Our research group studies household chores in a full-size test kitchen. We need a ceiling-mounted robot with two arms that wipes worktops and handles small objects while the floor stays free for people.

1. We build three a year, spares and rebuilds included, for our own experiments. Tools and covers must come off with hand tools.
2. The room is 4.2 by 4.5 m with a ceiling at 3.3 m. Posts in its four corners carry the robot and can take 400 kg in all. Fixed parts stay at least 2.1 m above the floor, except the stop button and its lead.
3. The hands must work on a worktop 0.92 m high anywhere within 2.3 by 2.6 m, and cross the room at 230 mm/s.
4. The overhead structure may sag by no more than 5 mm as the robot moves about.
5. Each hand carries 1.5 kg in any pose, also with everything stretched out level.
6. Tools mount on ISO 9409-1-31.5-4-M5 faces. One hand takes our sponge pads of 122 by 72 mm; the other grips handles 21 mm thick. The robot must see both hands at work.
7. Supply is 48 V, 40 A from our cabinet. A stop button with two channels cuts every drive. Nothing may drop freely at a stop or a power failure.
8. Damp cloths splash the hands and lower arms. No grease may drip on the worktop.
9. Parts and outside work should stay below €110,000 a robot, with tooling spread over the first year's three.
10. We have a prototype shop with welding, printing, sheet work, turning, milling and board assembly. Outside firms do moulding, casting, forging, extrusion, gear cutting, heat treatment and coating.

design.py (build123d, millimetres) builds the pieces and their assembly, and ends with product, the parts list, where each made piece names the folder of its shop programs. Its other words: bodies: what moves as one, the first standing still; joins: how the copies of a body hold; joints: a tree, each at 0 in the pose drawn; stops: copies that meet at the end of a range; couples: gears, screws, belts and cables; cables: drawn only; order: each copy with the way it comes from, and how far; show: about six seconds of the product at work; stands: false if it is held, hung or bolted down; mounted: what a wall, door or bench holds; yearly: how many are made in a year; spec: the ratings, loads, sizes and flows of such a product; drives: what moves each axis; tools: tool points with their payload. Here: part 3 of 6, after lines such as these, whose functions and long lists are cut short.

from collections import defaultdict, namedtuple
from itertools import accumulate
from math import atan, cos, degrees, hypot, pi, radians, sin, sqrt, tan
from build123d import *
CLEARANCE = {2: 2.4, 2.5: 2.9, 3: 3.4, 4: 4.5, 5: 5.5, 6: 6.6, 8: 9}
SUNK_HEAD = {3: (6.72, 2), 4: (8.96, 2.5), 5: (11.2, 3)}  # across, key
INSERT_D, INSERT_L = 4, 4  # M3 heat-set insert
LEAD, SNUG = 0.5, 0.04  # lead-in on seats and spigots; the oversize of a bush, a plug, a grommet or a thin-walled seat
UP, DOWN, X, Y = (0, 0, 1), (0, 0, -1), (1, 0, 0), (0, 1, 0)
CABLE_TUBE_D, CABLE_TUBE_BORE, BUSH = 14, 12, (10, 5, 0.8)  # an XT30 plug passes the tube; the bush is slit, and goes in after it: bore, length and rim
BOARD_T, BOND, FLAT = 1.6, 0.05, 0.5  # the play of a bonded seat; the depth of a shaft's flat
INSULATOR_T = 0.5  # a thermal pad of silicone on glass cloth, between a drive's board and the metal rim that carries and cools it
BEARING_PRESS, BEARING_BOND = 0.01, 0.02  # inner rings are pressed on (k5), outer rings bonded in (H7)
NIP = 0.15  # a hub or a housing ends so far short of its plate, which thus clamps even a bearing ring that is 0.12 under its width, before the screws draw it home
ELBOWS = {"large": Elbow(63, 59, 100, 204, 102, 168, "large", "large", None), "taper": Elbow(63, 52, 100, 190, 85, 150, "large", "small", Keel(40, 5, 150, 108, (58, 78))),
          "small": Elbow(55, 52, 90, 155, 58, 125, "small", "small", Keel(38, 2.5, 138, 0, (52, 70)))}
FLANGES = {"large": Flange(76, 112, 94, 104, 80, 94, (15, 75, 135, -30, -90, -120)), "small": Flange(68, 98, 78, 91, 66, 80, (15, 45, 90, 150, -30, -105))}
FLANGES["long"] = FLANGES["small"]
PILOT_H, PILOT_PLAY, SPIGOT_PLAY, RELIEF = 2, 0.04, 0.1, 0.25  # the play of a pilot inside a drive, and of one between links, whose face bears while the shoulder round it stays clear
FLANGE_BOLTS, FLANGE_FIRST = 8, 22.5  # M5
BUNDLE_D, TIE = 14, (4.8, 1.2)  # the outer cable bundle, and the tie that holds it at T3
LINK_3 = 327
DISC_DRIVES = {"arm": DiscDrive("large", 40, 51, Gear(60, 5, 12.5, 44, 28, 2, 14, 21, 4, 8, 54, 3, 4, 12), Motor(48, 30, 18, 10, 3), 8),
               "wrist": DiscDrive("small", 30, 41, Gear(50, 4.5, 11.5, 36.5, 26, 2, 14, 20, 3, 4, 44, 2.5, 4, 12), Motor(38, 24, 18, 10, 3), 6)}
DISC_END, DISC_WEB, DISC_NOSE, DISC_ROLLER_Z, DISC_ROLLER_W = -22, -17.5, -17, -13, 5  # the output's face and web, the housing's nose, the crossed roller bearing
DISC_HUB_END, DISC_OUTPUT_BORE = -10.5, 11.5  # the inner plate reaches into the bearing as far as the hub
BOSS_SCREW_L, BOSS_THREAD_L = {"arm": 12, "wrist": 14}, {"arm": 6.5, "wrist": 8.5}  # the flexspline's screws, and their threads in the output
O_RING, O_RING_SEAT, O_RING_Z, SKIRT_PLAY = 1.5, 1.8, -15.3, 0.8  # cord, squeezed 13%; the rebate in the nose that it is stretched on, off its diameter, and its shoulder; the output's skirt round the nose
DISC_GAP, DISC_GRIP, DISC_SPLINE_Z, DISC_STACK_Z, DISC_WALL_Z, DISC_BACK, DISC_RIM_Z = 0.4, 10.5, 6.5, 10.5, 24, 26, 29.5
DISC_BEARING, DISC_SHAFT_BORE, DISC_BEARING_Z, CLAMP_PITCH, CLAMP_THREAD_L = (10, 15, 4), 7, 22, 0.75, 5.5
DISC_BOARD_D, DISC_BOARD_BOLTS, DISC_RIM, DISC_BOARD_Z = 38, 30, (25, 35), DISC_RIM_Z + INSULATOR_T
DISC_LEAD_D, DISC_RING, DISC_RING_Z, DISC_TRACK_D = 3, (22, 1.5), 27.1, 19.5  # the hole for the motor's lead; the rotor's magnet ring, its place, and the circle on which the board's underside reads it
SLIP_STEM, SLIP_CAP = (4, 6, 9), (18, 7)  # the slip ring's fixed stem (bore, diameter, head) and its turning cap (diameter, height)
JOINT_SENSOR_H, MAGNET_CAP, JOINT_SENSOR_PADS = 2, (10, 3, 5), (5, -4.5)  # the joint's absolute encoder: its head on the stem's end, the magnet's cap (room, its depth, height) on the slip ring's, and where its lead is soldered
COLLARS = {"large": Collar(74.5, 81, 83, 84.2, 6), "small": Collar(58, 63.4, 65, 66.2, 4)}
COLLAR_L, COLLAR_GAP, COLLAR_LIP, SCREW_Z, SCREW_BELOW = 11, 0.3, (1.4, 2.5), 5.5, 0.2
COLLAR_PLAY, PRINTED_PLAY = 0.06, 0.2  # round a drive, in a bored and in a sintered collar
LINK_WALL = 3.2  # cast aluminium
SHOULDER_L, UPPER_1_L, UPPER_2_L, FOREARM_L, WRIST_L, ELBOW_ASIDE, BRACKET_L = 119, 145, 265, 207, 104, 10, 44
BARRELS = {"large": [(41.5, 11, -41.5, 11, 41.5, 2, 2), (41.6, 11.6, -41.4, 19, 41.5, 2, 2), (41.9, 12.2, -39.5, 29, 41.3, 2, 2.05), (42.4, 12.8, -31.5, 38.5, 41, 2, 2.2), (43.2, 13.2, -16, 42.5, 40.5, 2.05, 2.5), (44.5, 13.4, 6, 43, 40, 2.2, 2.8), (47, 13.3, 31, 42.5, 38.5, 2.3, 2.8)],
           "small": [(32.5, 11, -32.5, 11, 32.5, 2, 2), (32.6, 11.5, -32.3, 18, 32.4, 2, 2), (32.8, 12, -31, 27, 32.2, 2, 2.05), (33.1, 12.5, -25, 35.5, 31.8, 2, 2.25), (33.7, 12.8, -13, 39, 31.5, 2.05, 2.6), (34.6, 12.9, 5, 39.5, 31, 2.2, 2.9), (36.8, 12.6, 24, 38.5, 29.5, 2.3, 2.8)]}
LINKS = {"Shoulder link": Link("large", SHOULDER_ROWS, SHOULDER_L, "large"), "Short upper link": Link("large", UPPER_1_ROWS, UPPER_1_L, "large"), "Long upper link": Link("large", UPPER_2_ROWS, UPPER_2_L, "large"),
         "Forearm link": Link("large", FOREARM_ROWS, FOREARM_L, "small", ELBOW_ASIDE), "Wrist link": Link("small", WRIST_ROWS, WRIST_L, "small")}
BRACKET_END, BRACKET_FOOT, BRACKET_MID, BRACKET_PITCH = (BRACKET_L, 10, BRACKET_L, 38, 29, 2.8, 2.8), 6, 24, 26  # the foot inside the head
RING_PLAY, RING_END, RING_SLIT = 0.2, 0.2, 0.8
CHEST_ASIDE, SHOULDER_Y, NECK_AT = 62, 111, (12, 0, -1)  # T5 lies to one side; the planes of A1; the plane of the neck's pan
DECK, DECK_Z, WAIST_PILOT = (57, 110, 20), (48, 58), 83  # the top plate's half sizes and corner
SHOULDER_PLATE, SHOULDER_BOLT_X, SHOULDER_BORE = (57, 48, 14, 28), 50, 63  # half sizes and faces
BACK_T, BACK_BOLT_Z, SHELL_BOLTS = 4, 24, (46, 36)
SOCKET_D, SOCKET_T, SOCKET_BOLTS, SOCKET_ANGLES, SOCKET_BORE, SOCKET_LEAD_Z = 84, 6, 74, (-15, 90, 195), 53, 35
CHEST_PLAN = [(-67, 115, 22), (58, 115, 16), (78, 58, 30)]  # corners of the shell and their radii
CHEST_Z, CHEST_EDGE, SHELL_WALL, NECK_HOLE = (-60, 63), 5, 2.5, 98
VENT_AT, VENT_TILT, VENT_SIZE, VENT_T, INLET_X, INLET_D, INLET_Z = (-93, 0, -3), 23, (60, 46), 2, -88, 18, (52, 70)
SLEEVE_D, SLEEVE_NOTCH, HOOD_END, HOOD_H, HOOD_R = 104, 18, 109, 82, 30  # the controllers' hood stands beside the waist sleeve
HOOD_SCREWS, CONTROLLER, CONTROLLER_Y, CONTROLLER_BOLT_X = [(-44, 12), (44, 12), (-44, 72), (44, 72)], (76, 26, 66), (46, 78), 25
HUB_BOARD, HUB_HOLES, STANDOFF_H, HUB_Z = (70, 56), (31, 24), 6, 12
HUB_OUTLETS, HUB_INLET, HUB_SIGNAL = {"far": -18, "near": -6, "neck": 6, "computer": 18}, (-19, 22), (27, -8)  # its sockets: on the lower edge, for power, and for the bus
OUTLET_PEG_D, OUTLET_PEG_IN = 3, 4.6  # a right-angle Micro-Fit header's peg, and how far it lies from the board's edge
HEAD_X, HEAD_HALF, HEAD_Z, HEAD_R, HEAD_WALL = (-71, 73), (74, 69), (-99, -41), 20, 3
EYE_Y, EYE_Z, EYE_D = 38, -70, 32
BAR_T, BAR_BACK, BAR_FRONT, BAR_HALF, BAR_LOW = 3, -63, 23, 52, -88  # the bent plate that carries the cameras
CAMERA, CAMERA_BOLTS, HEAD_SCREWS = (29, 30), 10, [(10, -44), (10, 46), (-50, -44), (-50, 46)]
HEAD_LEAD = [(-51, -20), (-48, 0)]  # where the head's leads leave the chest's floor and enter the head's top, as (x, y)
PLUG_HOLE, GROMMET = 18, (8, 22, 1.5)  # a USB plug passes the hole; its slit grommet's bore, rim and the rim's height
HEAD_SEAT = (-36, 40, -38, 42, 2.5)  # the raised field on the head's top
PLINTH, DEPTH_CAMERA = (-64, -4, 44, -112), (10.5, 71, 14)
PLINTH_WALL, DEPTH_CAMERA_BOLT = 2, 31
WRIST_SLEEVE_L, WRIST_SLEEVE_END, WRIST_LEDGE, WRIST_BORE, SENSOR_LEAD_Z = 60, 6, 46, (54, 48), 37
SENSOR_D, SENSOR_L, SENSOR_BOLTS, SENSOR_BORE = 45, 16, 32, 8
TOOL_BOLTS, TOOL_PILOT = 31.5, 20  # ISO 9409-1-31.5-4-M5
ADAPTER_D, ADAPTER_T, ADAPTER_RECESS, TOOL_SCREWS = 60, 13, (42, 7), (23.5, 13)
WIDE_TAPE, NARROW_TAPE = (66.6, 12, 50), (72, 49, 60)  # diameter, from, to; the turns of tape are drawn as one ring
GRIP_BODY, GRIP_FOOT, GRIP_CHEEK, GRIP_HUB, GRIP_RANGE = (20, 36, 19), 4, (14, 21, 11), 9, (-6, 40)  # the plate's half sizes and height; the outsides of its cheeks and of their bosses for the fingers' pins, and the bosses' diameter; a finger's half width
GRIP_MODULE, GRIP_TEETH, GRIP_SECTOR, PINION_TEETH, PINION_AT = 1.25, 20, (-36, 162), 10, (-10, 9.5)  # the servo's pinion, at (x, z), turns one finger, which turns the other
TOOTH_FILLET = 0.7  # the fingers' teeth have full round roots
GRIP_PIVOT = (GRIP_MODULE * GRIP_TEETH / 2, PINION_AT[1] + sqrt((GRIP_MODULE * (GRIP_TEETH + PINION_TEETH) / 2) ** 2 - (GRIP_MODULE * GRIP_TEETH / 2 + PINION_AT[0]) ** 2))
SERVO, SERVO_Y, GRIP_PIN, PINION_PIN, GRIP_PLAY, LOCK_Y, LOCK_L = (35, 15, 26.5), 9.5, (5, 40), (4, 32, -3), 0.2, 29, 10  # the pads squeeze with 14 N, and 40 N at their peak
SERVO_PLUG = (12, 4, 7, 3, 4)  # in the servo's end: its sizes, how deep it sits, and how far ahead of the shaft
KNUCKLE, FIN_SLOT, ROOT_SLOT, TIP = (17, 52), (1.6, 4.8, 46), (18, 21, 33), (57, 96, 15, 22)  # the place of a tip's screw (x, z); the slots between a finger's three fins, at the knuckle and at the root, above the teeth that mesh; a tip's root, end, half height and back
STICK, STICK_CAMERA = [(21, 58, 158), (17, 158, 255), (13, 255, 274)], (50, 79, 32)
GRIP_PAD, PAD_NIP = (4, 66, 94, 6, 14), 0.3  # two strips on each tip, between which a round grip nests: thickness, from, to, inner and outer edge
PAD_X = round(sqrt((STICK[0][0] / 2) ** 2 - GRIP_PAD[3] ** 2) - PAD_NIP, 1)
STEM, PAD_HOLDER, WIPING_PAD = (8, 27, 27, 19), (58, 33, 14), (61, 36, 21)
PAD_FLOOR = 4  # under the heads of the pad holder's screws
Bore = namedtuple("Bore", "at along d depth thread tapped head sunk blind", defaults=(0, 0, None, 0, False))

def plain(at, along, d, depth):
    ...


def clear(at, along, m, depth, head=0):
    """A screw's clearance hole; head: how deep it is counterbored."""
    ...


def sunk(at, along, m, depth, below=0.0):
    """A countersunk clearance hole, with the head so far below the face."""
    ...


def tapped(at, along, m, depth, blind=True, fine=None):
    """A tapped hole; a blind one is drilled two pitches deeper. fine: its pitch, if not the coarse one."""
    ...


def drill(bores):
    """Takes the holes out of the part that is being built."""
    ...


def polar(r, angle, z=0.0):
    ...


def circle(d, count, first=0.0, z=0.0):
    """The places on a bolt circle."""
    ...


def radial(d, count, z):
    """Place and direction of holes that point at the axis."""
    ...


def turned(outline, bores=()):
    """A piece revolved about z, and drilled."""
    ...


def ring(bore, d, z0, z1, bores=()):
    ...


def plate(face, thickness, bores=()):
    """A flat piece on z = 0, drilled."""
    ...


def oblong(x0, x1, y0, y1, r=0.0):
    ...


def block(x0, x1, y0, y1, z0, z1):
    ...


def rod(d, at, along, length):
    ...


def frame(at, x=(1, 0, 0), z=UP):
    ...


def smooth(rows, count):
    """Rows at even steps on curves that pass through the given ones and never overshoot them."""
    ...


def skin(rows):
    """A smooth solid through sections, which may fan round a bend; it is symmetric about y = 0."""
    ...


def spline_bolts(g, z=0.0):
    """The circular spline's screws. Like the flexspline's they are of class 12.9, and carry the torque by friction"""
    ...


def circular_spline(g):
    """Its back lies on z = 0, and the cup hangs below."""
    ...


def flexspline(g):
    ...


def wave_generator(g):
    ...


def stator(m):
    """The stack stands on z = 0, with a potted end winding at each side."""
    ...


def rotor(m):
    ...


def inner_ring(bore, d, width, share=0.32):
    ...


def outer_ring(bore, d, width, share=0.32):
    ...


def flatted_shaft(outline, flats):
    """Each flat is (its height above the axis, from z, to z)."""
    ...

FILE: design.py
# ---------------------------------------------------------------- disc drives
def disc_screw_holes(d, z):
    c = COLLARS[d.collar]
    return [tapped(p, way, 3, (c.drive - d.gear.d) / 2 + 0.2, False) for p, way in radial(c.drive, c.screws, z)]


def clamp_thread(size):
    return DISC_DRIVES[size].bearing_d + 1


def disc_housing_plan(size):
    d = DISC_DRIVES[size]
    g, outside, thread, seat, shoulder = d.gear, COLLARS[d.collar].drive, clamp_thread(size), DISC_SPLINE_Z - d.gear.width, DISC_ROLLER_Z + DISC_ROLLER_W
    outline = [(thread, DISC_NOSE), (g.d - O_RING_SEAT, DISC_NOSE, 0.3), (g.d - O_RING_SEAT, O_RING_Z), (g.d, O_RING_Z), (g.d, DISC_GAP),
               (outside, DISC_GAP, 0.3), (outside, DISC_GRIP, LEAD), (g.d, DISC_GRIP, 0.3), (g.d, seat), (g.cup + 1.5, seat), (g.cup + 1.5, shoulder), (d.bearing_d, shoulder),
               (d.bearing_d, DISC_NOSE + CLAMP_THREAD_L), (thread, DISC_NOSE + CLAMP_THREAD_L)]
    return outline, [*(tapped(p, DOWN, g.rim_m, 6.5) for p in spline_bolts(g, seat)), *disc_screw_holes(d, SCREW_Z)]


def clamp_ring_plan(size):
    """Screws into the housing's nose against the bearing's outer ring; a pin spanner takes its two holes."""
    d, thread = DISC_DRIVES[size], clamp_thread(size)
    bore = d.bearing_bore + 4.6
    outline = [(bore, DISC_NOSE), (thread, DISC_NOSE), (thread, DISC_ROLLER_Z - 0.5), (d.bearing_d - 1, DISC_ROLLER_Z - 0.5), (d.bearing_d - 1, DISC_ROLLER_Z), (d.bearing_d - 4, DISC_ROLLER_Z), (d.bearing_d - 4, DISC_ROLLER_Z - 0.5), (bore, DISC_ROLLER_Z - 0.5)]
    return outline, [plain(p, UP, 1.5, 2) for p in circle((bore + thread) / 2 - 0.4, 2, 0, DISC_NOSE)]


def disc_output_plan(size):
    """Its spigot centres the flexspline, and its skirt runs on the O-ring."""
    d = DISC_DRIVES[size]
    g, outside, bearing, width, hub = d.gear, COLLARS[d.collar].drive, DISC_BEARING[1] + BEARING_BOND, DISC_BEARING[2], DISC_HUB_END - NIP
    land, skirt, spigot, top = d.bearing_bore + 3.5, g.d + SKIRT_PLAY, g.bore - PILOT_PLAY, DISC_SPLINE_Z - g.length + g.boss_t
    outline = [(bearing, DISC_END, 0.3), (g.d + 4, DISC_END, 2), (g.d + 4, -DISC_GRIP), (outside, -DISC_GRIP, LEAD), (outside, -DISC_GAP, 0.3), (skirt, -DISC_GAP, LEAD), (skirt, DISC_WEB), (land, DISC_WEB), (land, DISC_ROLLER_Z),
               (d.bearing_bore, DISC_ROLLER_Z), (d.bearing_bore, hub, 0.3), (spigot, hub), (spigot, top, 0.3), (DISC_OUTPUT_BORE, top), (DISC_OUTPUT_BORE, DISC_END + width), (bearing, DISC_END + width)]
    return outline, [*(tapped(p, DOWN, g.m, BOSS_THREAD_L[size]) for p in circle(g.bolts, g.count, 0, hub)), *disc_screw_holes(d, -SCREW_Z)]


def disc_plate_plan(size):
    """Reaches into the bearing, and clamps its inner ring with a short lip, under the flexspline's screws."""
    d, ring_end = DISC_DRIVES[size], DISC_ROLLER_Z + DISC_ROLLER_W
    g, spigot, lip, top = d.gear, d.bearing_bore - PILOT_PLAY, d.bearing_bore + 3.5, DISC_SPLINE_Z - d.gear.length
    outline = [(g.bore + 0.4, DISC_HUB_END, 0.3), (spigot, DISC_HUB_END, 0.3), (spigot, ring_end), (lip, ring_end), (lip, top, 0.3), (g.bore + 0.4, top, 0.3)]
    return outline, [clear(p, DOWN, g.m, top - DISC_HUB_END) for p in circle(g.bolts, g.count, 0, top)]

def disc_motor_housing_plan(size):
    d = DISC_DRIVES[size]
    g, m, (bore, bearing, width), z0 = d.gear, d.motor, DISC_BEARING, DISC_SPLINE_Z
    seat, bearing_seat, top = m.d + BOND, bearing + BEARING_BOND, DISC_STACK_Z + m.stack
    outline = [(seat, z0, 0.3), (g.d - PILOT_PLAY, z0, 0.3), (g.d - PILOT_PLAY, DISC_BACK, 0.3), (DISC_RIM[1], DISC_BACK), (DISC_RIM[1], DISC_RIM_Z), (DISC_RIM[0], DISC_RIM_Z), (DISC_RIM[0], DISC_BACK + 0.8),
               (bore + 3, DISC_BACK + 0.8), (bore + 3, DISC_BEARING_Z + width), (bearing_seat, DISC_BEARING_Z + width), (bearing_seat, DISC_BEARING_Z + 0.5, 0.3), (bearing + 4, DISC_BEARING_Z + 0.5), (bearing + 4, DISC_WALL_Z), (m.d - 3, DISC_WALL_Z), (m.d - 3, top), (seat, top)]
    return outline, [*(clear(p, DOWN, g.rim_m, DISC_BACK - z0) for p in spline_bolts(g, DISC_BACK)), *(tapped(p, DOWN, 2, DISC_RIM_Z - DISC_WALL_Z, False) for p in circle(DISC_BOARD_BOLTS, 2, 90, DISC_RIM_Z)),
                     plain(polar(DISC_BOARD_BOLTS / 2, 180, DISC_RIM_Z), DOWN, DISC_LEAD_D, DISC_RIM_Z - DISC_WALL_Z)]


def disc_shaft_plan():
    """The wave generator sits on a flat, and is bonded against its shoulder."""
    d, bore, width = DISC_DRIVES["arm"], DISC_BEARING[0] + BEARING_PRESS, DISC_BEARING[2]
    hub, seat, step, shoulder, top, end = d.motor.bore - BOND, d.gear.hub - BOND, DISC_BEARING[0] + 0.9, DISC_SPLINE_Z - 0.5, DISC_STACK_Z + d.motor.stack, DISC_RIM_Z - 1
    outline = [(DISC_SHAFT_BORE, DISC_END + 0.2), (bore, DISC_END + 0.2, 0.3), (bore, DISC_END + width), (step, DISC_END + width), (step, 0), (seat, 1), (seat, shoulder), (hub - 3, shoulder),
               (hub - 3, DISC_STACK_Z), (hub, DISC_STACK_Z, 0.3), (hub, top), (hub + 2, top), (hub + 2, top + 1), (step, top + 1), (step, DISC_BEARING_Z), (bore, DISC_BEARING_Z), (bore, end, 0.3), (DISC_SHAFT_BORE, end)]
    return outline, [(seat / 2 - FLAT, 0, shoulder)]


def make_disc_shaft():
    return flatted_shaft(*disc_shaft_plan())


def make_disc_board():
    return ring(SLIP_STEM[1] + 0.1, DISC_BOARD_D, 0, BOARD_T, [*(plain(p, UP, 2.2, BOARD_T) for p in circle(DISC_BOARD_BOLTS, 2, 90)), plain(polar(DISC_BOARD_BOLTS / 2, 180), UP, DISC_LEAD_D, BOARD_T)])


def disc_insulator_plan():
    with BuildSketch() as face:
        Circle(DISC_RIM[1] / 2)
        Circle(DISC_RIM[0] / 2, mode=Mode.SUBTRACT)
    return face.sketch, INSULATOR_T, [*(clear(p, UP, 2, INSULATOR_T) for p in circle(DISC_BOARD_BOLTS, 2, 90)), plain(polar(DISC_BOARD_BOLTS / 2, 180), UP, DISC_LEAD_D, INSULATOR_T)]


def make_disc_insulator():
    return plate(*disc_insulator_plan())


def make_disc_encoder_ring():
    return ring(DISC_BEARING[0] + BOND, DISC_RING[0], 0, DISC_RING[1])


def make_disc_bearing_inner():
    return inner_ring(*DISC_BEARING)


def make_disc_bearing_outer():
    return outer_ring(*DISC_BEARING)


def make_slip_ring_stem():
    bore, d, head = SLIP_STEM
    z0 = DISC_END - SLIP_CAP[1]
    return turned([(bore, z0), (head, z0), (head, DISC_END - 0.5), (d, DISC_END - 0.5), (d, DISC_BOARD_Z + BOARD_T), (bore, DISC_BOARD_Z + BOARD_T)])


def make_slip_ring_cap():
    d, high = SLIP_CAP
    z0, room = DISC_END - high, SLIP_STEM[2] + 0.1
    return turned([(room, z0), (d, z0), (d, DISC_END), (d - 2, DISC_END), (d - 2, DISC_END - 0.5), (room, DISC_END - 0.5)])


def make_joint_encoder_head():
    return rod(SLIP_STEM[2], (0, 0, 0), DOWN, JOINT_SENSOR_H)


def make_joint_encoder_magnet():
    room, deep, high = MAGNET_CAP
    return turned([(0, -high), (SLIP_CAP[0], -high, 1), (SLIP_CAP[0], 0), (room, 0), (room, -deep), (0, -deep)])


def o_ring_bore(size):
    return int(DISC_DRIVES[size].gear.d - O_RING_SEAT)


def o_ring(size):
    return Solid.make_torus((o_ring_bore(size) + O_RING) / 2, O_RING / 2)


def make_arm_o_ring():
    return o_ring("arm")


def make_wrist_o_ring():
    return o_ring("wrist")


def make_arm_drive_housing():
    return turned(*disc_housing_plan("arm"))


def make_arm_clamp_ring():
    return turned(*clamp_ring_plan("arm"))


def make_arm_drive_output():
    return turned(*disc_output_plan("arm"))


def make_arm_inner_plate():
    return turned(*disc_plate_plan("arm"))


def make_arm_motor_housing():
    return turned(*disc_motor_housing_plan("arm"))


def make_arm_circular_spline():
    return circular_spline(DISC_DRIVES["arm"].gear)


def make_arm_flexspline():
    return flexspline(DISC_DRIVES["arm"].gear)


def make_arm_wave_generator():
    return wave_generator(DISC_DRIVES["arm"].gear)


def make_arm_stator():
    return stator(DISC_DRIVES["arm"].motor)


def make_arm_rotor():
    return rotor(DISC_DRIVES["arm"].motor)


def make_arm_roller_bearing_inner():
    return inner_ring(*DISC_DRIVES["arm"][1:3], DISC_ROLLER_W, 0.47)


def make_arm_roller_bearing_outer():
    return outer_ring(*DISC_DRIVES["arm"][1:3], DISC_ROLLER_W, 0.47)


def make_wrist_drive_housing():
    return turned(*disc_housing_plan("wrist"))


def make_wrist_clamp_ring():
    return turned(*clamp_ring_plan("wrist"))


def make_wrist_drive_output():
    return turned(*disc_output_plan("wrist"))


def make_wrist_inner_plate():
    return turned(*disc_plate_plan("wrist"))


def make_wrist_motor_housing():
    return turned(*disc_motor_housing_plan("wrist"))


def make_wrist_circular_spline():
    return circular_spline(DISC_DRIVES["wrist"].gear)


def make_wrist_flexspline():
    return flexspline(DISC_DRIVES["wrist"].gear)


def make_wrist_wave_generator():
    return wave_generator(DISC_DRIVES["wrist"].gear)


def make_wrist_stator():
    return stator(DISC_DRIVES["wrist"].motor)


def make_wrist_rotor():
    return rotor(DISC_DRIVES["wrist"].motor)


def make_wrist_roller_bearing_inner():
    return inner_ring(*DISC_DRIVES["wrist"][1:3], DISC_ROLLER_W, 0.47)


def make_wrist_roller_bearing_outer():
    return outer_ring(*DISC_DRIVES["wrist"][1:3], DISC_ROLLER_W, 0.47)


# ---------------------------------------------------------------- arm links
def collar_bores(size):
    c = COLLARS[size]
    return [sunk(p, way, 3, (c.d - c.drive) / 2 + 1, SCREW_BELOW) for p, way in radial(c.d, c.screws, SCREW_Z)]


def collar(size, play=COLLAR_PLAY):
    """Grips half a drive; the lip at its root is the drive's stop."""
    c = COLLARS[size]
    bore, lip, top = c.drive + play, c.drive - 2 * COLLAR_LIP[0], DISC_GRIP + COLLAR_LIP[1]
    return turned([(bore, COLLAR_GAP, LEAD), (c.d, COLLAR_GAP), (c.d, COLLAR_L), (c.d - 1, top), (lip, top), (lip, DISC_GRIP), (bore, DISC_GRIP)], collar_bores(size))


def hollowed(rows):
    """The sections of the room inside a link."""
    out = []
    for k, (ax, az, bx, bz, half, n_in, n_out) in enumerate(rows):
        before, after = rows[max(k - 1, 0)], rows[min(k + 1, len(rows) - 1)]
        across = Vector(bx - ax, bz - az).normalized()
        run_a, run_b = (Vector(after[i] - before[i], after[i + 1] - before[i + 1]).normalized() for i in (0, 2))
        a, b = (across * (LINK_WALL / max(abs(across.cross(run).Z), 0.5)) for run in (run_a, run_b))
        out.append((ax + a.X, az + a.Y, bx - b.X, bz - b.Y, half - LINK_WALL, n_in, n_out))
    return out


def link_skin(name):
    """A link between its collars: its outside, and the room in it."""
    barrel, rows, length, end, aside = LINKS[name]
    r, x = COLLARS[end].link / 2, length - COLLAR_L
    rows = smooth([*BARRELS[barrel], *((u, z0, u, z1, half, n, n) for u, z0, z1, half, n in rows), (x, aside - r, x, aside + r, r, 2, 2)], 48)
    return skin(rows), skin(hollowed(rows))


def roll_end(length, aside=0):
    """The frame of the collar at a link's far end: z looks back into the link."""
    return frame((length, 0, aside), UP, (-1, 0, 0))


def link(name):
    barrel, _, length, end, aside = LINKS[name]
    outside, room = link_skin(name)
    with BuildPart() as piece:
        add(outside)
        add(room, mode=Mode.SUBTRACT)
        add([collar(barrel), roll_end(length, aside) * collar(end)])
    return piece.part


def make_shoulder_link():
    return link("Shoulder link")


def make_short_upper_link():
    return link("Short upper link")


def make_long_upper_link():
    return link("Long upper link")


def make_forearm_link():
    return link("Forearm link")


def make_wrist_link():
    return link("Wrist link")


def joint_ring(size, z0=None):
    """A slit band that is bent open to go round the collars. It lies between the links' shoulders, and hides the screws."""
    c, z1 = COLLARS[size], COLLAR_L - RING_END
    z0 = -z1 if z0 is None else z0
    with BuildPart() as piece:
        add(turned([(c.d + RING_PLAY, z0), (c.band, z0, 0.3), (c.band, z1, 0.3), (c.d + RING_PLAY, z1)]))
        add(block(0, c.band, -RING_SLIT / 2, RING_SLIT / 2, -COLLAR_L, COLLAR_L), mode=Mode.SUBTRACT)
    return piece.part


def make_large_joint_ring():
    return joint_ring("large")


def make_small_joint_ring():
    return joint_ring("small")


def make_wrist_ring():
    return joint_ring("small", COLLAR_GAP)


def bracket_holes():
    """In the foot of the head bracket, as (y, z)."""
    return [(y, BRACKET_MID) for y in (-BRACKET_PITCH / 2, BRACKET_PITCH / 2)]


def make_head_bracket():
    rows = smooth([*BARRELS["small"], BRACKET_END], 40)
    with BuildPart() as room:
        add(skin(hollowed(rows)))
        add(block(BRACKET_L - BRACKET_FOOT, BRACKET_L + 1, -40, 40, 0, 50), mode=Mode.SUBTRACT)
    with BuildPart() as piece:
        add(skin(rows))
        add(room.part, mode=Mode.SUBTRACT)
        add(collar("small", PRINTED_PLAY))
        drill([plain((BRACKET_L, y, z), (-1, 0, 0), INSERT_D, BRACKET_FOOT + 1) for y, z in bracket_holes()] + [plain((BRACKET_L, 0, BRACKET_MID), (-1, 0, 0), 10, BRACKET_FOOT + 1)])
    return piece.part


# ---------------------------------------------------------------- chest
def waist_bolts(z):
    return [(x, y - CHEST_ASIDE, z) for x, y, _ in circle(FLANGES["small"].bolts, FLANGE_BOLTS, FLANGE_FIRST)]


def socket_bolts(z):
    return [(x + NECK_AT[0], y, z) for x, y, _ in (polar(SOCKET_BOLTS / 2, a) for a in SOCKET_ANGLES)]


def shoulder_bolts(z):
    y = SHOULDER_Y - sum(SHOULDER_PLATE[2:]) / 2
    return [(sx * SHOULDER_BOLT_X, sy * y, z) for sy in (-1, 1) for sx in (-1, 1)]


def controller_bolts(z):
    return [(sx * CONTROLLER_BOLT_X, y, z) for y in CONTROLLER_Y for sx in (-1, 1)]


def waist_sleeve_plan():
    """Stands on z = 0, between the chest and the T5 drive, whose screws pass through it."""
    f, high = FLANGES["small"], LINK_3 - ELBOWS["small"].length - FLANGES["small"].span - DECK_Z[1]
    outline = [(f.bore, -PILOT_H), (WAIST_PILOT - SPIGOT_PLAY, -PILOT_H, LEAD), (WAIST_PILOT - SPIGOT_PLAY, 0), (SLEEVE_D, 0, LEAD), (SLEEVE_D, high, LEAD), (f.pilot, high, LEAD), (f.pilot, high - PILOT_H), (f.bore, high - PILOT_H)]
    return outline, [clear(p, DOWN, 5, high - PILOT_H) for p in circle(f.bolts, FLANGE_BOLTS, FLANGE_FIRST, high - PILOT_H)]


def make_waist_sleeve():
    return turned(*waist_sleeve_plan())


def chest_deck_plan():
    t = DECK_Z[1] - DECK_Z[0]
    with BuildSketch() as face:
        RectangleRounded(2 * DECK[0], 2 * DECK[1], DECK[2])
        with Locations((0, -CHEST_ASIDE)):
            Circle(WAIST_PILOT / 2, mode=Mode.SUBTRACT)
        with Locations((-43, sum(CONTROLLER_Y) / 2 - 14)):
            SlotOverall(34, 14, rotation=90, mode=Mode.SUBTRACT)  # the controllers' cables
    return face.sketch, t, [*(clear(p, UP, 5, t, 5.5) for p in waist_bolts(0)), *(tapped(p, UP, 4, t, False) for p in socket_bolts(0)), *(clear(p, DOWN, 5, t, 5.5) for p in shoulder_bolts(t)),
                            *(clear(p, UP, 3, t, 3.5) for p in [*controller_bolts(0), *((x, y, 0) for x, y in HOOD_SCREWS)])]


def make_chest_deck():
    return plate(*chest_deck_plan())


def shoulder_plate_bores():
    half, high, z0, z1 = SHOULDER_PLATE
    z = (z0 + z1) / 2
    return ([tapped((s * SHOULDER_BOLT_X, high, z), (0, -1, 0), 5, 12) for s in (-1, 1)]
            + [tapped((s * half, y, z), (-s, 0, 0), 4, 9) for s in (-1, 1) for y in (-BACK_BOLT_Z, BACK_BOLT_Z)] + collar_bores("large"),
            [tapped((s * SHELL_BOLTS[0], -SHELL_BOLTS[1], z0), UP, 3, z1 - z0, False) for s in (-1, 1)] + [tapped((s * SHELL_BOLTS[1], SHELL_BOLTS[1], z0), UP, 3, z1 - z0, False) for s in (-1, 1)])


def make_shoulder_plate():
    """Holds the A1 drive as a link's collar does; z = 0 is the plane of the joint."""
    c, (half, high, z0, z1) = COLLARS["large"], SHOULDER_PLATE
    with BuildPart() as piece:
        extrude(Pos(0, 0, z0) * oblong(-half, half, -high, high), amount=z1 - z0)
        add([rod(c.link, (0, 0, COLLAR_L), UP, z0 - COLLAR_L), rod(c.d, (0, 0, COLLAR_GAP), UP, COLLAR_L - COLLAR_GAP)])
        add([rod(c.drive + COLLAR_PLAY, (0, 0, 0), UP, DISC_GRIP), rod(SHOULDER_BORE, (0, 0, 0), UP, z1)], mode=Mode.SUBTRACT)
        drill(sum(shoulder_plate_bores(), []))
    return piece.part


def hub_holes(x=0.0, y=0.0, z=0.0):
    return [(x + sx * HUB_HOLES[0], y + sy * HUB_HOLES[1], z) for sx in (-1, 1) for sy in (-1, 1)]


def chest_back_plan():
    """Ties the shoulder plates together; x runs across the chest."""
    y = SHOULDER_Y - sum(SHOULDER_PLATE[2:]) / 2
    with BuildSketch() as face:
        RectangleRounded(2 * y + 14, 2 * SHOULDER_PLATE[1] - 8, 4)
        with Locations((-60, 0), (60, 0)):
            RectangleRounded(30, 60, 8, mode=Mode.SUBTRACT)
        with Locations((0, -29)):
            SlotOverall(70, 16, mode=Mode.SUBTRACT)
    return face.sketch, BACK_T, [*(clear((sx * y, sy * BACK_BOLT_Z, BACK_T), DOWN, 4, BACK_T) for sx in (-1, 1) for sy in (-1, 1)), *(tapped(p, DOWN, 3, BACK_T, False) for p in hub_holes(0, HUB_Z, BACK_T))]


def make_chest_back():
    return plate(*chest_back_plan())


def neck_socket_plan():
    c, top = COLLARS["small"], DECK_Z[0] - NECK_AT[2]
    bore = c.drive + COLLAR_PLAY
    outline = [(bore, COLLAR_GAP, LEAD), (c.d, COLLAR_GAP), (c.d, COLLAR_L), (c.link, COLLAR_L), (c.link, top - SOCKET_T), (SOCKET_D, top - SOCKET_T, LEAD), (SOCKET_D, top, LEAD), (SOCKET_BORE, top), (SOCKET_BORE, DISC_GRIP), (bore, DISC_GRIP)]
    return outline, [*(clear(polar(SOCKET_BOLTS / 2, a, top), DOWN, 4, SOCKET_T) for a in SOCKET_ANGLES), *collar_bores("small"), plain((-c.link / 2, 0, SOCKET_LEAD_Z), (1, 0, 0), CABLE_TUBE_BORE, 7.5)]


def make_neck_socket():
    return turned(*neck_socket_plan())


def chest_body(wall):
    with BuildSketch(Plane.XY.offset(CHEST_Z[0] + wall)) as plan:
        with BuildLine():
            points = [*CHEST_PLAN, *((x, -y, r) for x, y, r in CHEST_PLAN[::-1])]
            Polyline(*[p[:2] for p in points], close=True)
        make_face()
        for x, y, r in points:
            fillet(plan.vertices().sort_by_distance((x, y, 0))[0], r)
        if wall:
            offset(amount=-wall)
    with BuildPart() as body:
        extrude(plan.sketch, amount=CHEST_Z[1] - CHEST_Z[0] - 2 * wall, dir=UP)
        fillet([e for f in body.faces().filter_by(Axis.Z) for e in f.edges()], CHEST_EDGE - wall)
    return body.part


def vent_plane():
    """The slanted oval on the chest's back; z looks out."""
    a = radians(VENT_TILT)
    return Plane(VENT_AT, x_dir=(-sin(a), 0, cos(a)), z_dir=(-cos(a), 0, -sin(a)))


def oval(inset, z0, z1):
    return Solid.extrude(Face(Wire([Edge.make_ellipse(VENT_SIZE[0] - inset, VENT_SIZE[1] - inset, Plane.XY.offset(z0))])), (0, 0, z1 - z0))


def shell_screws():
    """As (x, z), on both sides of the chest."""
    return [(s * SHELL_BOLTS[0], -SHELL_BOLTS[1]) for s in (-1, 1)] + [(s * SHELL_BOLTS[1], SHELL_BOLTS[1]) for s in (-1, 1)]


def hood_outline(inset):
    with BuildSketch() as face:
        with Locations((0, (HOOD_END - inset - CHEST_ASIDE) / 2)):
            Rectangle(SLEEVE_D - 2 * inset, HOOD_END - inset + CHEST_ASIDE)
        fillet(face.vertices().group_by(Axis.Y)[-1], HOOD_R - inset)
        with Locations((0, -CHEST_ASIDE)):
            Circle(SLEEVE_D / 2 + 5 + inset, mode=Mode.SUBTRACT)
    return face.sketch


def chest_shell(side):
    """side 1: the front half; -1: the back half, with the vent."""
    half, seat = CHEST_PLAN[0][1], SHOULDER_Y - SHOULDER_PLATE[2]
    screws = [(x, s, z) for x, z in shell_screws() for s in (-1, 1) if x * side > 0]
    with BuildPart() as room:
        add(chest_body(SHELL_WALL))
        if side < 0:
            add(vent_plane() * oval(SHELL_WALL + 1.5, -70, 1) & block(-200, -SLEEVE_D / 2 - 7, -60, 60, -80, 90))
        add([rod(10, (x, s * seat, z), (0, s, 0), 30) for x, s, z in screws], mode=Mode.SUBTRACT)
    with BuildPart() as piece:
        add(chest_body(0))
        if side < 0:
            add(vent_plane() * oval(0, -70, 0) & block(-200, -SLEEVE_D / 2 - 4, -60, 60, -80, 90))
            add([vent_plane() * oval(SHELL_WALL, -VENT_T, 1), rod(INLET_D + 0.1, (INLET_X, 0, 45), UP, 40), rod(PLUG_HOLE, (*HEAD_LEAD[0], CHEST_Z[0]), UP, 2 * SHELL_WALL)], mode=Mode.SUBTRACT)
        add(room.part, mode=Mode.SUBTRACT)
        extrude(Pos(0, 0, DECK_Z[1] - 0.5) * oblong(-SLEEVE_D / 2 - 0.6, SLEEVE_D / 2 + 0.6, -CHEST_ASIDE - SLEEVE_D / 2 - 0.6, 0, SLEEVE_D / 2), amount=10, mode=Mode.SUBTRACT)
        extrude(Pos(0, 0, DECK_Z[1] - 0.5) * oblong(-SLEEVE_D / 2 - 0.6, SLEEVE_D / 2 + 0.6, -CHEST_ASIDE - HOOD_R, HOOD_END + 0.6, HOOD_R), amount=10, mode=Mode.SUBTRACT)
        add(block(-SLEEVE_NOTCH, SLEEVE_NOTCH, -half, -CHEST_ASIDE, DECK_Z[1] - 0.5, CHEST_Z[1]), mode=Mode.SUBTRACT)  # where the sleeve comes up to the shell's side
        add([rod(COLLARS["large"].band + 3, (0, -half - 1, 0), (0, 1, 0), 2 * half + 2), rod(NECK_HOLE, (*NECK_AT[:2], CHEST_Z[0] - 1), UP, 8)], mode=Mode.SUBTRACT)
        drill([clear((x, s * half, z), (0, -s, 0), 3, half - seat, half - seat - 4) for x, s, z in screws])
        split(bisect_by=Plane.YZ.offset(0.15 * side), keep=Keep.TOP if side > 0 else Keep.BOTTOM)
    return piece.part


def make_chest_front_shell():
    return chest_shell(1)


def make_chest_back_shell():
    return chest_shell(-1)


def make_bundle_sleeve():
    """Grips the outer bundle where it enters the chest."""
    return ring(BUNDLE_D, INLET_D, *INLET_Z)


def make_grommet():
    """Its rim lies on z = 0. It is slit to go round the leads"""
    bore, rim, high = GROMMET
    return turned([(bore, -HEAD_WALL), (PLUG_HOLE + SNUG, -HEAD_WALL, LEAD), (PLUG_HOLE + SNUG, 0), (rim, 0), (rim, high, LEAD), (bore, high, LEAD)])


def make_vent_panel():
    with BuildPart() as piece:
        add(oval(SHELL_WALL + 0.2, -VENT_T, 0))
        with BuildSketch():
            for x in range(-42, 43, 6):
                with Locations((x, 0)):
                    SlotOverall(round(2 * (VENT_SIZE[1] - 9) * sqrt(1 - (x / (VENT_SIZE[0] - 9)) ** 2)), 1.6, rotation=90)
        extrude(amount=-VENT_T, mode=Mode.SUBTRACT)
    return piece.part


def make_controller_hood():
    with BuildPart() as room:
        extrude(hood_outline(SHELL_WALL), amount=HOOD_H - SHELL_WALL, dir=UP)
        add([rod(10, (x, y, 0), UP, HOOD_H) for x, y in HOOD_SCREWS], mode=Mode.SUBTRACT)
        add([block(x - 20 * (x < 0), x + 20 * (x > 0), y - 2, y + 2, 0, HOOD_H) for x, y in HOOD_SCREWS], mode=Mode.SUBTRACT)
    with BuildPart() as piece:
        extrude(hood_outline(0), amount=HOOD_H, dir=UP)
        add(room.part, mode=Mode.SUBTRACT)
        add(block(-60, 60, -CHEST_ASIDE - 1, -CHEST_ASIDE + 34, -1, HOOD_H + 1), mode=Mode.SUBTRACT)
        drill([plain((x, y, 0), UP, INSERT_D, 8) for x, y in HOOD_SCREWS])
    return piece.part


def controller_threads():
    return [plain((s * CONTROLLER_BOLT_X, 0, 0), UP, 3, 7) for s in (-1, 1)]


def make_arm_controller():
    length, width, high = CONTROLLER
    return plate(oblong(-length / 2, length / 2, -width / 2, width / 2, 3), high, controller_threads())


def make_hub_board():
    pegs = [plain((x, OUTLET_PEG_IN - HUB_BOARD[1] / 2, 0), UP, OUTLET_PEG_D, BOARD_T) for x in HUB_OUTLETS.values()]
    return plate(oblong(-HUB_BOARD[0] / 2, HUB_BOARD[0] / 2, -HUB_BOARD[1] / 2, HUB_BOARD[1] / 2, 2), BOARD_T, [*(plain(p, UP, 3.2, BOARD_T) for p in hub_holes()), *pegs])


def make_board_spacer():
    return ring(3.2, 6, 0, STANDOFF_H)


# ---------------------------------------------------------------- head
def head_body(wall):
    (x0, x1), (z0, z1) = HEAD_X, HEAD_Z
    with BuildPart() as body:
        for x, half in zip((x0 + wall, x1 - wall), HEAD_HALF):
            with BuildSketch(Plane.YZ.offset(x)):
                with Locations((0, (z0 + z1) / 2)):
                    RectangleRounded(2 * (half - wall), z1 - z0 - 2 * wall, HEAD_R - wall)
        loft(ruled=True)
        fillet([e for f in body.faces().filter_by(Axis.X) for e in f.edges()], 4.5 - wall)
    return body.part


def depth_camera_holes():
    return [clear((PLINTH[1] - PLINTH_WALL - DEPTH_CAMERA[0] / 2, s * DEPTH_CAMERA_BOLT, PLINTH[3]), UP, 3, PLINTH_WALL) for s in (-1, 1)]


def head_shell(side):
    (x0, x1, half, low), wall = PLINTH, PLINTH_WALL
    with BuildPart() as piece:
        add(head_body(0))
        extrude(Pos(0, 0, HEAD_Z[1]) * oblong(*HEAD_SEAT[:4], 6), amount=HEAD_SEAT[4])
        if side < 0:
            extrude(Pos(0, 0, low) * oblong(x0, x1, -half, half, 4), amount=HEAD_Z[0] - low + 1)
            add([block(x0 + wall, x1 - wall, wall - half, half - wall, low + wall, HEAD_Z[0] + HEAD_WALL + 1), block(x1 - 3, x1 + 1, -32, 32, low + 3.5, HEAD_Z[0] - 2)], mode=Mode.SUBTRACT)  # the depth camera's room and window
            drill(depth_camera_holes())
        add(head_body(HEAD_WALL), mode=Mode.SUBTRACT)
        extrude(Pos(0, 0, HEAD_Z[1] - 4) * oblong(-31, 31, BRACKET_MID - 16, BRACKET_MID + 16, 6), amount=8, mode=Mode.SUBTRACT)
        drill([*(plain((HEAD_X[1], s * EYE_Y, EYE_Z), (-1, 0, 0), EYE_D + 0.6, HEAD_WALL + 1) for s in (-1, 1)), *(clear((x, y, HEAD_Z[1]), DOWN, 3, HEAD_WALL + 1) for x, y in HEAD_SCREWS),
               plain((*HEAD_LEAD[1], HEAD_Z[1]), DOWN, PLUG_HOLE, HEAD_WALL + 1)])
        split(bisect_by=Plane.YZ.offset(0.15 * side), keep=Keep.TOP if side > 0 else Keep.BOTTOM)
    return piece.part


def make_head_front_shell():
    return head_shell(1)


def make_head_back_shell():
    return head_shell(-1)


def camera_bolts():
    """As (y, z)."""
    return [(s * EYE_Y + k * CAMERA_BOLTS, EYE_Z + k * CAMERA_BOLTS) for s in (-1, 1) for k in (-1, 1)]


def camera_bar_bores():
    top = -BRACKET_L
    return ([*(clear((x, z, top), DOWN, 3, BAR_T) for x, z in bracket_holes()), plain((0, BRACKET_MID, top), DOWN, 10, BAR_T), plain((*HEAD_LEAD[1], top), DOWN, PLUG_HOLE, BAR_T)],
            [*(clear((BAR_FRONT, y, z), (-1, 0, 0), 3, BAR_T) for y, z in camera_bolts()), *(plain((BAR_FRONT, s * EYE_Y, EYE_Z), (-1, 0, 0), PLUG_HOLE, BAR_T) for s in (-1, 1))],
            [tapped((x, y, top), DOWN, 3, BAR_T, False) for x, y in HEAD_SCREWS])


def make_camera_bar():
    top = -BRACKET_L
    with BuildPart() as piece:
        with BuildSketch(Plane.XZ) as side:
            Polygon((BAR_BACK, top), (BAR_BACK, top - BAR_T), (BAR_FRONT - BAR_T, top - BAR_T), (BAR_FRONT - BAR_T, BAR_LOW), (BAR_FRONT, BAR_LOW), (BAR_FRONT, top), align=None)
            fillet(side.vertices().sort_by_distance((BAR_FRONT - BAR_T, top - BAR_T, 0))[0], BAR_T)
            fillet(side.vertices().sort_by_distance((BAR_FRONT, top, 0))[0], 2 * BAR_T)
        extrude(amount=BAR_HALF, both=True)
        drill(sum(camera_bar_bores(), []))
    return piece.part


def camera_threads():
    return [plain((k * CAMERA_BOLTS, k * CAMERA_BOLTS, 0), UP, 3, 7) for k in (-1, 1)]


def make_camera():
    """Its back lies on z = 0, and the lens looks up."""
    (side, length), top = CAMERA, HEAD_X[1] - BAR_FRONT
    with BuildPart() as piece:
        extrude(oblong(-side / 2, side / 2, -side / 2, side / 2, 2), amount=length)
        add(turned([(0, length), (24, length), (24, length + 6), (EYE_D, length + 8), (EYE_D, top, 1), (24, top), (22, top - 1.5), (12, top - 0.3), (0, top)]))
        drill(camera_threads())
    return piece.part


def depth_camera_threads():
    return [plain((-DEPTH_CAMERA[0] / 2, s * DEPTH_CAMERA_BOLT, 0), UP, 3, 6) for s in (-1, 1)]


def make_depth_camera():
    deep, wide, high = DEPTH_CAMERA
    with BuildPart() as piece:
        add(block(-deep, 0, -wide / 2, wide / 2, 0, high))
        drill([*(plain((0, y, 5), (-1, 0, 0), 6, 1) for y in (-25, 8, 25)), *depth_camera_threads()])
    return piece.part


# ---------------------------------------------------------------- wrists and tools
def wrist_sleeve_plan():
    c, end = COLLARS["small"], WRIST_SLEEVE_L - WRIST_SLEEVE_END
    bore = c.drive + PRINTED_PLAY
    outline = [(bore, COLLAR_GAP, LEAD), (c.link, COLLAR_GAP, 0.3), (c.link, WRIST_SLEEVE_L, 1), (SENSOR_BORE, WRIST_SLEEVE_L), (SENSOR_BORE, end), (WRIST_BORE[1], end), (WRIST_BORE[1], WRIST_LEDGE), (WRIST_BORE[0], WRIST_LEDGE), (WRIST_BORE[0], DISC_GRIP), (bore, DISC_GRIP)]
    return outline, [*(clear(p, DOWN, 4, WRIST_SLEEVE_END) for p in circle(SENSOR_BOLTS, 6, 15, WRIST_SLEEVE_L)), plain((0, c.link / 2, SENSOR_LEAD_Z), (0, -1, 0), 6, 7),
                     *(sunk(p, way, 3, (c.link - c.drive) / 2 + 1, SCREW_BELOW + (c.link - c.d) / 2) for p, way in radial(c.link, c.screws, SCREW_Z))]


def make_wrist_sleeve():
    return turned(*wrist_sleeve_plan())


def sensor_threads():
    return [*(plain(p, UP, 4, 7.5) for p in circle(SENSOR_BOLTS, 6, 15)), *(plain(p, DOWN, 5, 8) for p in circle(TOOL_BOLTS, 4, 0, SENSOR_L))]


def make_force_sensor():
    outline = [(SENSOR_BORE, 0), (SENSOR_D, 0), (SENSOR_D, 7), (SENSOR_D - 1, 7), (SENSOR_D - 1, 8), (SENSOR_D, 8), (SENSOR_D, SENSOR_L), (TOOL_PILOT, SENSOR_L), (TOOL_PILOT, SENSOR_L - 3), (SENSOR_BORE, SENSOR_L - 3)]
    return turned(outline, sensor_threads())


def make_sensor_amplifier():
    return ring(SENSOR_BORE, WRIST_BORE[0] - 0.1, -5, 0)


def tool_screws(z):
    return [(sx * TOOL_SCREWS[0], sy * TOOL_SCREWS[1], z) for sx in (-1, 1) for sy in (-1, 1)]


def tool_adapter_plan():
    pilot, recess, floor = TOOL_PILOT - PILOT_PLAY, ADAPTER_RECESS[0], ADAPTER_T - ADAPTER_RECESS[1]
    outline = [(SENSOR_BORE, -2), (pilot, -2, LEAD), (pilot, 0), (ADAPTER_D, 0, LEAD), (ADAPTER_D, ADAPTER_T, LEAD), (recess, ADAPTER_T, LEAD), (recess, floor), (SENSOR_BORE, floor, LEAD)]
    return outline, [*(clear(p, DOWN, 5, floor) for p in circle(TOOL_BOLTS, 4, 0, floor)), *(tapped(p, DOWN, 3, ADAPTER_T, False) for p in tool_screws(ADAPTER_T))]


def make_tool_adapter():
    return turned(*tool_adapter_plan())

def tape(d, z0, z1):
    """It is wound round the force sensor's lead."""
    return turned([(COLLARS["small"].link, z0), (d, z0, 0.3), (d, z1, 0.3), (COLLARS["small"].link, z1)], [plain((0, d / 2, SENSOR_LEAD_Z), (0, -1, 0), 3, 6)] * (z0 < SENSOR_LEAD_Z))


def make_wide_tape():
    return tape(*WIDE_TAPE)


def make_narrow_tape():
    return tape(*NARROW_TAPE)


def lock_screws():
    """Two screws in the gripper's side: one holds the servo, the other bears on the pin that the pinion's end runs on."""
    hx, (x, z) = GRIP_BODY[0], PINION_AT
    return [clear((-hx, LOCK_Y, z), X, 3, hx + x), Bore((-hx, -LOCK_Y, z), X, CLEARANCE[3], hx + x, head=(INSERT_D, INSERT_L + 1))]


def make_gripper_body():
    (hx, hy, t), (cheek, cy, boss), (px, pz), (x, z), slot = GRIP_BODY, GRIP_CHEEK, GRIP_PIVOT, PINION_AT, GRIP_HUB + 2 * GRIP_PLAY
    wide, high, top = SERVO[0] / 2 + GRIP_PLAY, SERVO[1] / 2 + GRIP_PLAY, pz + boss / 2 + 1
    with BuildPart() as piece:
        extrude(oblong(-hx, hx, -hy, hy, 2), amount=t)
        add(rod(ADAPTER_D, (0, 0, 0), UP, GRIP_FOOT))
        extrude(Plane.XZ * oblong(1 - hx, hx - 1, z, top, boss / 2 + 1), amount=cheek, both=True)
        add([rod(boss, (s * px, -cy, pz), Y, 2 * cy) for s in (-1, 1)])
        add([block(-wide - 0.3, wide + 0.3, -slot, slot, 0, top), block(-hx, hx, -slot, slot, pz - px - 1, top),
             block(-wide, wide, 0, hy, z - high, z + high), block(-4, 4, 0, hy, 0, z)], mode=Mode.SUBTRACT)  # the servo slides in from the side, with its wires in a channel
        drill([*(clear(p, DOWN, 3, GRIP_FOOT) for p in tool_screws(GRIP_FOOT)), *(plain((s * px, -cy, pz), Y, GRIP_PIN[0] + GRIP_PLAY, 2 * cy) for s in (-1, 1)),
               plain((x, -hy, z), Y, PINION_PIN[0] + GRIP_PLAY, hy), *lock_screws()])
    return piece.part


def gear_face(module, teeth, backlash, turn):
    """Involute teeth of 20 degrees, with a tooth's middle at the angle turn."""
    r = module * teeth / 2
    base, points = r * cos(radians(20)), []
    involute = lambda q: (t := sqrt(max(q * q / (base * base) - 1, 0))) - atan(t)
    flank = [(q, degrees((pi * module / 2 - backlash) / (2 * r) + involute(r) - involute(q))) for q in (r - 1.25 * module, base, r, r + module / 2, r + 0.85 * module)]
    for k in range(teeth):
        points += [polar(q, turn + 360 * k / teeth + s * a)[:2] for s, side in ((-1, flank), (1, flank[::-1])) for q, a in side]
    return Face(Wire.make_polygon(points))


def finger(side):
    """Built on the gripper's +x side. The pinion turns that of side -1; the teeth of side 1 stand half a pitch further."""
    (px, pz), (kx, kz), (y0, y1, slot_z), (root, _, _, back) = GRIP_PIVOT, KNUCKLE, FIN_SLOT, TIP
    turn, (a0, a1), inner = 180 / GRIP_TEETH * (side > 0), GRIP_SECTOR, PAD_X + GRIP_PAD[0]
    sector = [(0, 0), *(polar(2 * px, 180 + turn + a0 + (a1 - a0) * k / 4)[:2] for k in range(5))]
    with BuildSketch() as wheel:
        add(gear_face(GRIP_MODULE, GRIP_TEETH, 0.15, 180 / GRIP_TEETH + turn))
        fillet(wheel.vertices().sort_by_distance((0, 0, 0))[:2 * GRIP_TEETH], TOOTH_FILLET)
    with BuildPart() as piece:
        with BuildSketch(Plane.XZ):
            with Locations((px, pz)):
                add(wheel.sketch)
                Polygon(*sector, align=None, mode=Mode.INTERSECT)
            Polygon((px - 7, pz), (back, pz - 5), (back, root - GRIP_PLAY), (inner, root - GRIP_PLAY), (inner, slot_z - 3), (px - 7, pz + 6), align=None)
        extrude(amount=GRIP_HUB, both=True)
        add([block(x, 40, y, y + y1 - y0, z0, z1) for y in (y0, -y1) for x, z0, z1 in ((0, slot_z, root), ROOT_SLOT)], mode=Mode.SUBTRACT)
        drill([clear((kx, GRIP_HUB, kz), (0, -1, 0), 3, 2 * GRIP_HUB), plain((kx, -GRIP_HUB, kz), Y, INSERT_D, GRIP_HUB - y1), plain((px, -GRIP_HUB, pz), Y, GRIP_PIN[0] + 0.3, 2 * GRIP_HUB)])
    return piece.part


def make_driven_finger():
    return finger(-1)


def make_following_finger():
    return finger(1)


def make_finger_tip():
    (kx, kz), (y0, y1, slot_z), (root, end, half, back), face = KNUCKLE, FIN_SLOT, TIP, PAD_X + GRIP_PAD[0]
    edge = [(GRIP_HUB, root), (half, GRIP_PAD[1] + 1), (half, end)]
    with BuildPart() as piece:
        with BuildSketch(Plane.YZ.offset(face)) as side:
            Polygon(*edge, *((-y, z) for y, z in edge[::-1]), align=None)
            fillet(side.vertices().sort_by(Axis.Y)[2:], 5)
        extrude(amount=back - face)
        add([block(face, back, y + GRIP_PLAY, y + y1 - y0 - GRIP_PLAY, slot_z + 1.5, root) for y in (y0, -y1)])
        drill([clear((kx, GRIP_HUB, kz), (0, -1, 0), 3, 2 * GRIP_HUB)])
    return piece.part


def grip_pad_plan():
    t, z0, z1, inner, outer = GRIP_PAD
    return oblong(z0, z1, (inner - outer) / 2, (outer - inner) / 2, 2), t


def make_grip_pad():
    return plate(*grip_pad_plan())


def make_thumb_screw():
    return turned([(0, -LOCK_L), (3, -LOCK_L), (3, 0), (11, 0, LEAD), (11, 3, 1), (0, 3)])


def servo_socket():
    return frame((-PINION_AT[0], SERVO_Y + SERVO[2] - SERVO_PLUG[3], SERVO_PLUG[4]), X, Y)


def servo_threads():
    return [plain((-SERVO[0] / 2 - PINION_AT[0], LOCK_Y, 0), X, 3, LOCK_L - 1)]


def make_servo_case():
    """The origin lies on its shaft."""
    with BuildPart() as piece:
        add(block(-SERVO[0] / 2 - PINION_AT[0], SERVO[0] / 2 - PINION_AT[0], SERVO_Y, SERVO_Y + SERVO[2], -SERVO[1] / 2, SERVO[1] / 2))
        add([rod(9.1, (0, SERVO_Y, 0), Y, 6), servo_socket() * make_servo_plug()], mode=Mode.SUBTRACT)
        drill(servo_threads())
    return piece.part


def make_servo_output():
    """Its shaft, with the pinion in mesh with the driven finger."""
    line = degrees(atan((GRIP_PIVOT[1] - PINION_AT[1]) / (GRIP_PIVOT[0] + PINION_AT[0])))
    with BuildPart() as piece:
        with BuildSketch(Plane.XZ):
            add(gear_face(GRIP_MODULE, PINION_TEETH, 0.15, 180 - line * (1 + GRIP_TEETH / PINION_TEETH)))
        extrude(amount=GRIP_HUB, both=True)
        add(rod(9, (0, GRIP_HUB, 0), Y, SERVO_Y - GRIP_HUB + 5.9))
        drill([plain((0, -GRIP_HUB, 0), Y, PINION_PIN[0] + 0.1, GRIP_HUB + PINION_PIN[2] + 1)])
    return piece.part


def make_servo_plug():
    wide, deep, high = SERVO_PLUG[:3]
    return plate(oblong(-wide / 2, wide / 2, -deep / 2, deep / 2), high)


def make_long_pin():
    return rod(GRIP_PIN[0], (0, 0, 0), UP, GRIP_PIN[1])


def make_pinion_pin():
    return rod(PINION_PIN[0], (0, 0, 0), UP, PINION_PIN[1])


def make_camera_stick():
    (wide, high, deep), z = STICK_CAMERA, STICK[-1][2]
    with BuildPart() as piece:
        with Locations((0, 0, z + deep / 2)):
            Box(wide, high, deep)
        fillet(piece.edges(), 6)
        add(Pos(0, high / 2 - 22, z + deep / 2) * turned([(0, -20), (12, -19.3), (24, -16), (24, 16), (12, 19.3), (0, 20)]))
        add([rod(d, (0, 0, z0), UP, z1 - z0) for d, z0, z1 in STICK])
    return piece.part


def make_pad_stem():
    disc, length, hx, hy = STEM
    with BuildPart() as piece:
        add(rod(ADAPTER_D, (0, 0, 0), UP, disc))
        extrude(Pos(0, 0, disc) * oblong(-hx, hx, -hy, hy, 8), amount=length - disc)
        drill([*(clear(p, UP, 3, length) for p in tool_screws(0)), plain((0, 0, 0), UP, 28, length)])
    return piece.part


def make_pad_holder():
    hx, hy, t = PAD_HOLDER
    with BuildPart() as piece:
        extrude(oblong(-hx, hx, -hy, hy, 16), amount=t)
        fillet(piece.faces().sort_by(Axis.Z)[0].edges(), 5)
        drill([*(clear(p, DOWN, 3, t, t - PAD_FLOOR) for p in tool_screws(t)), *(plain((s * (hx - 12), 0, t), DOWN, 4, t) for s in (-1, 1))])
    return piece.part


def make_wiping_pad():
    hx, hy, t = WIPING_PAD
    with BuildPart() as piece:
        extrude(oblong(-hx, hx, -hy, hy, 20), amount=t)
        fillet(piece.faces().sort_by(Axis.Z)[-1].edges(), 12)
        fillet(piece.faces().sort_by(Axis.Z)[0].edges(), 3)
    return piece.part


# ---------------------------------------------------------------- where each copy goes, and in which order
places, bodies = defaultdict(list), defaultdict(list)
joins, joints, couples, drives, stops, cables, tools = [], [], [], [], [], [], []
FLIP, BACK, LEFT = Rot(180, 0, 0), (0, -1, 0), (-1, 0, 0)


def copies(name, piece):
    return [at * piece for at in places[name]]


def put(body, name, at):
    places[name].append(at)
    bodies[body].append(f"{name}-{len(places[name])}")
    return bodies[body][-1]


def point(at, p=(0, 0, 0)):
    return [round(v, 4) for v in (at * Pos(*p)).position]


def way(at, d=UP):
    return [round(v, 7) for v in (at * Pos(*d)).position - at.position]


def up(at, z):
    return at * Pos(0, 0, z)


def holes(bores, m):
    return [b for b in bores if b.d == CLEARANCE[m] and not b.thread]


def seat(b, far=False):
    """Where a screw's head bears in its hole, or at the hole's far end."""
    along, m = Vector(b.along), next(m for m in CLEARANCE if b.d == CLEARANCE[m])
    deep = b.depth if far else b.head[1] if b.head else (b.sunk - SUNK_HEAD[m][0]) / 2 if b.sunk else 0
    return Plane(Vector(b.at) + along * deep, z_dir=along if far else -along).location


class Steps(list):
    """An order of assembly. side: where a piece comes from, in its own coordinates."""

    def fit(self, body, name, at, side=UP, travel=70, join=None, **more):
        spots = at if isinstance(at, list) else [at]
        names = [put(body, name, p) for p in spots]
        self.append({"put": names, **(more or {"from": way(spots[0], side), "travel": travel})})
        joins.extend([n, *join] for n in names if join)
        return names if isinstance(at, list) else names[0]

    def unit(self, parts, at, side=UP, travel=70):
        """The parts of one bought unit, as (body, name)."""
        names = [put(body, name, at) for body, name in parts]
        self.append({"put": names, "from": way(at, side), "travel": travel})
        return names

    def group(self, name, steps, at, side=UP, travel=100):
        self += [{"group": name, "steps": steps}, {"put": ["@" + name], "from": way(at, side), "travel": travel}]

    def screws(self, body, name, at, bores, far=False, path=None):
        """One in each hole. path: their way out, in the coordinates of at, where it is not straight."""
        sets = defaultdict(list)
        for b in bores:
            sets[tuple(round(v, 3) for v in b.along)].append(at * seat(b, far))
        for spots in sets.values():
            self.fit(body, name, spots, UP, int(name.split("x")[-1]) + 10, **({"path": [way(at, move) for move in path]} if path else {}))

    def nuts(self, body, spots, travel=4200):
        """Slot nuts slide in from the beam's end, along their x."""
        self.fit(body, "Slot nut", spots, X, travel)

    def inserts(self, body, host, spots):
        for at in spots:
            self.fit(body, "Insert", at, UP, 8, (host, "press"))  # knurled, and melted in


def joint(name, on, moves, at, axis=UP, span=None, pose=0.0, kind="hinge"):
    joints.append({"name": name, "type": kind, "on": on, "moves": moves, "at": point(at), "axis": way(at, axis), **({"range": [round(v - pose, 2) for v in span]} if span else {})})


def via(body, at, *marks):
    """Points of a cable in the frame at, each (x, y, z) or (x, y, z, direction)."""
    return [[body, point(at, m[:3]), way(at, Vector(m[3]).normalized()) if m[3:] else None] for m in marks]


def cable(d, *runs, finish="black rubber"):
    through = sum(runs, [])
    for k, mark in enumerate(through):
        here = Vector(mark[1])
        chords = [(Vector(through[j][1]) - here).normalized() * (j - k) for j in (k - 1, k + 1) if 0 <= j < len(through)]
        mark[2] = mark[2] or [round(v, 4) for v in sum(chords, Vector()).normalized()]
    cables.append({"d": d, "finish": finish, "through": through})


def geared(name, case, at, ratio, stator, rotor, wave, flex, rating):
    """A strain wave drive's rotor, which turns against the output."""
    driven = joints[-1]
    sign = (-1 if case == driven["on"] else 1) * round(Vector(driven["axis"]).dot(Vector(way(at))))
    joint(f"{name} rotor", case, f"{name} rotor", at)
    couples.append({"follows": f"{name} rotor", "drive": name, "ratio": sign * ratio, "between": [wave, flex], "unit": True})
    drives.append({"joint": name, "by": [stator, rotor], **rating})


def bearing(steps, name, inner, outer, at, side):
    """inner and outer: the body, the copy that the ring sits on, and how it is joined to it."""
    rings = steps.unit([(inner[0], f"{name} inner"), (outer[0], f"{name} outer")], at, side)
    joins.extend([r, *seat_[1:]] for r, seat_ in zip(rings, (inner, outer)) if seat_[1:])
    return rings
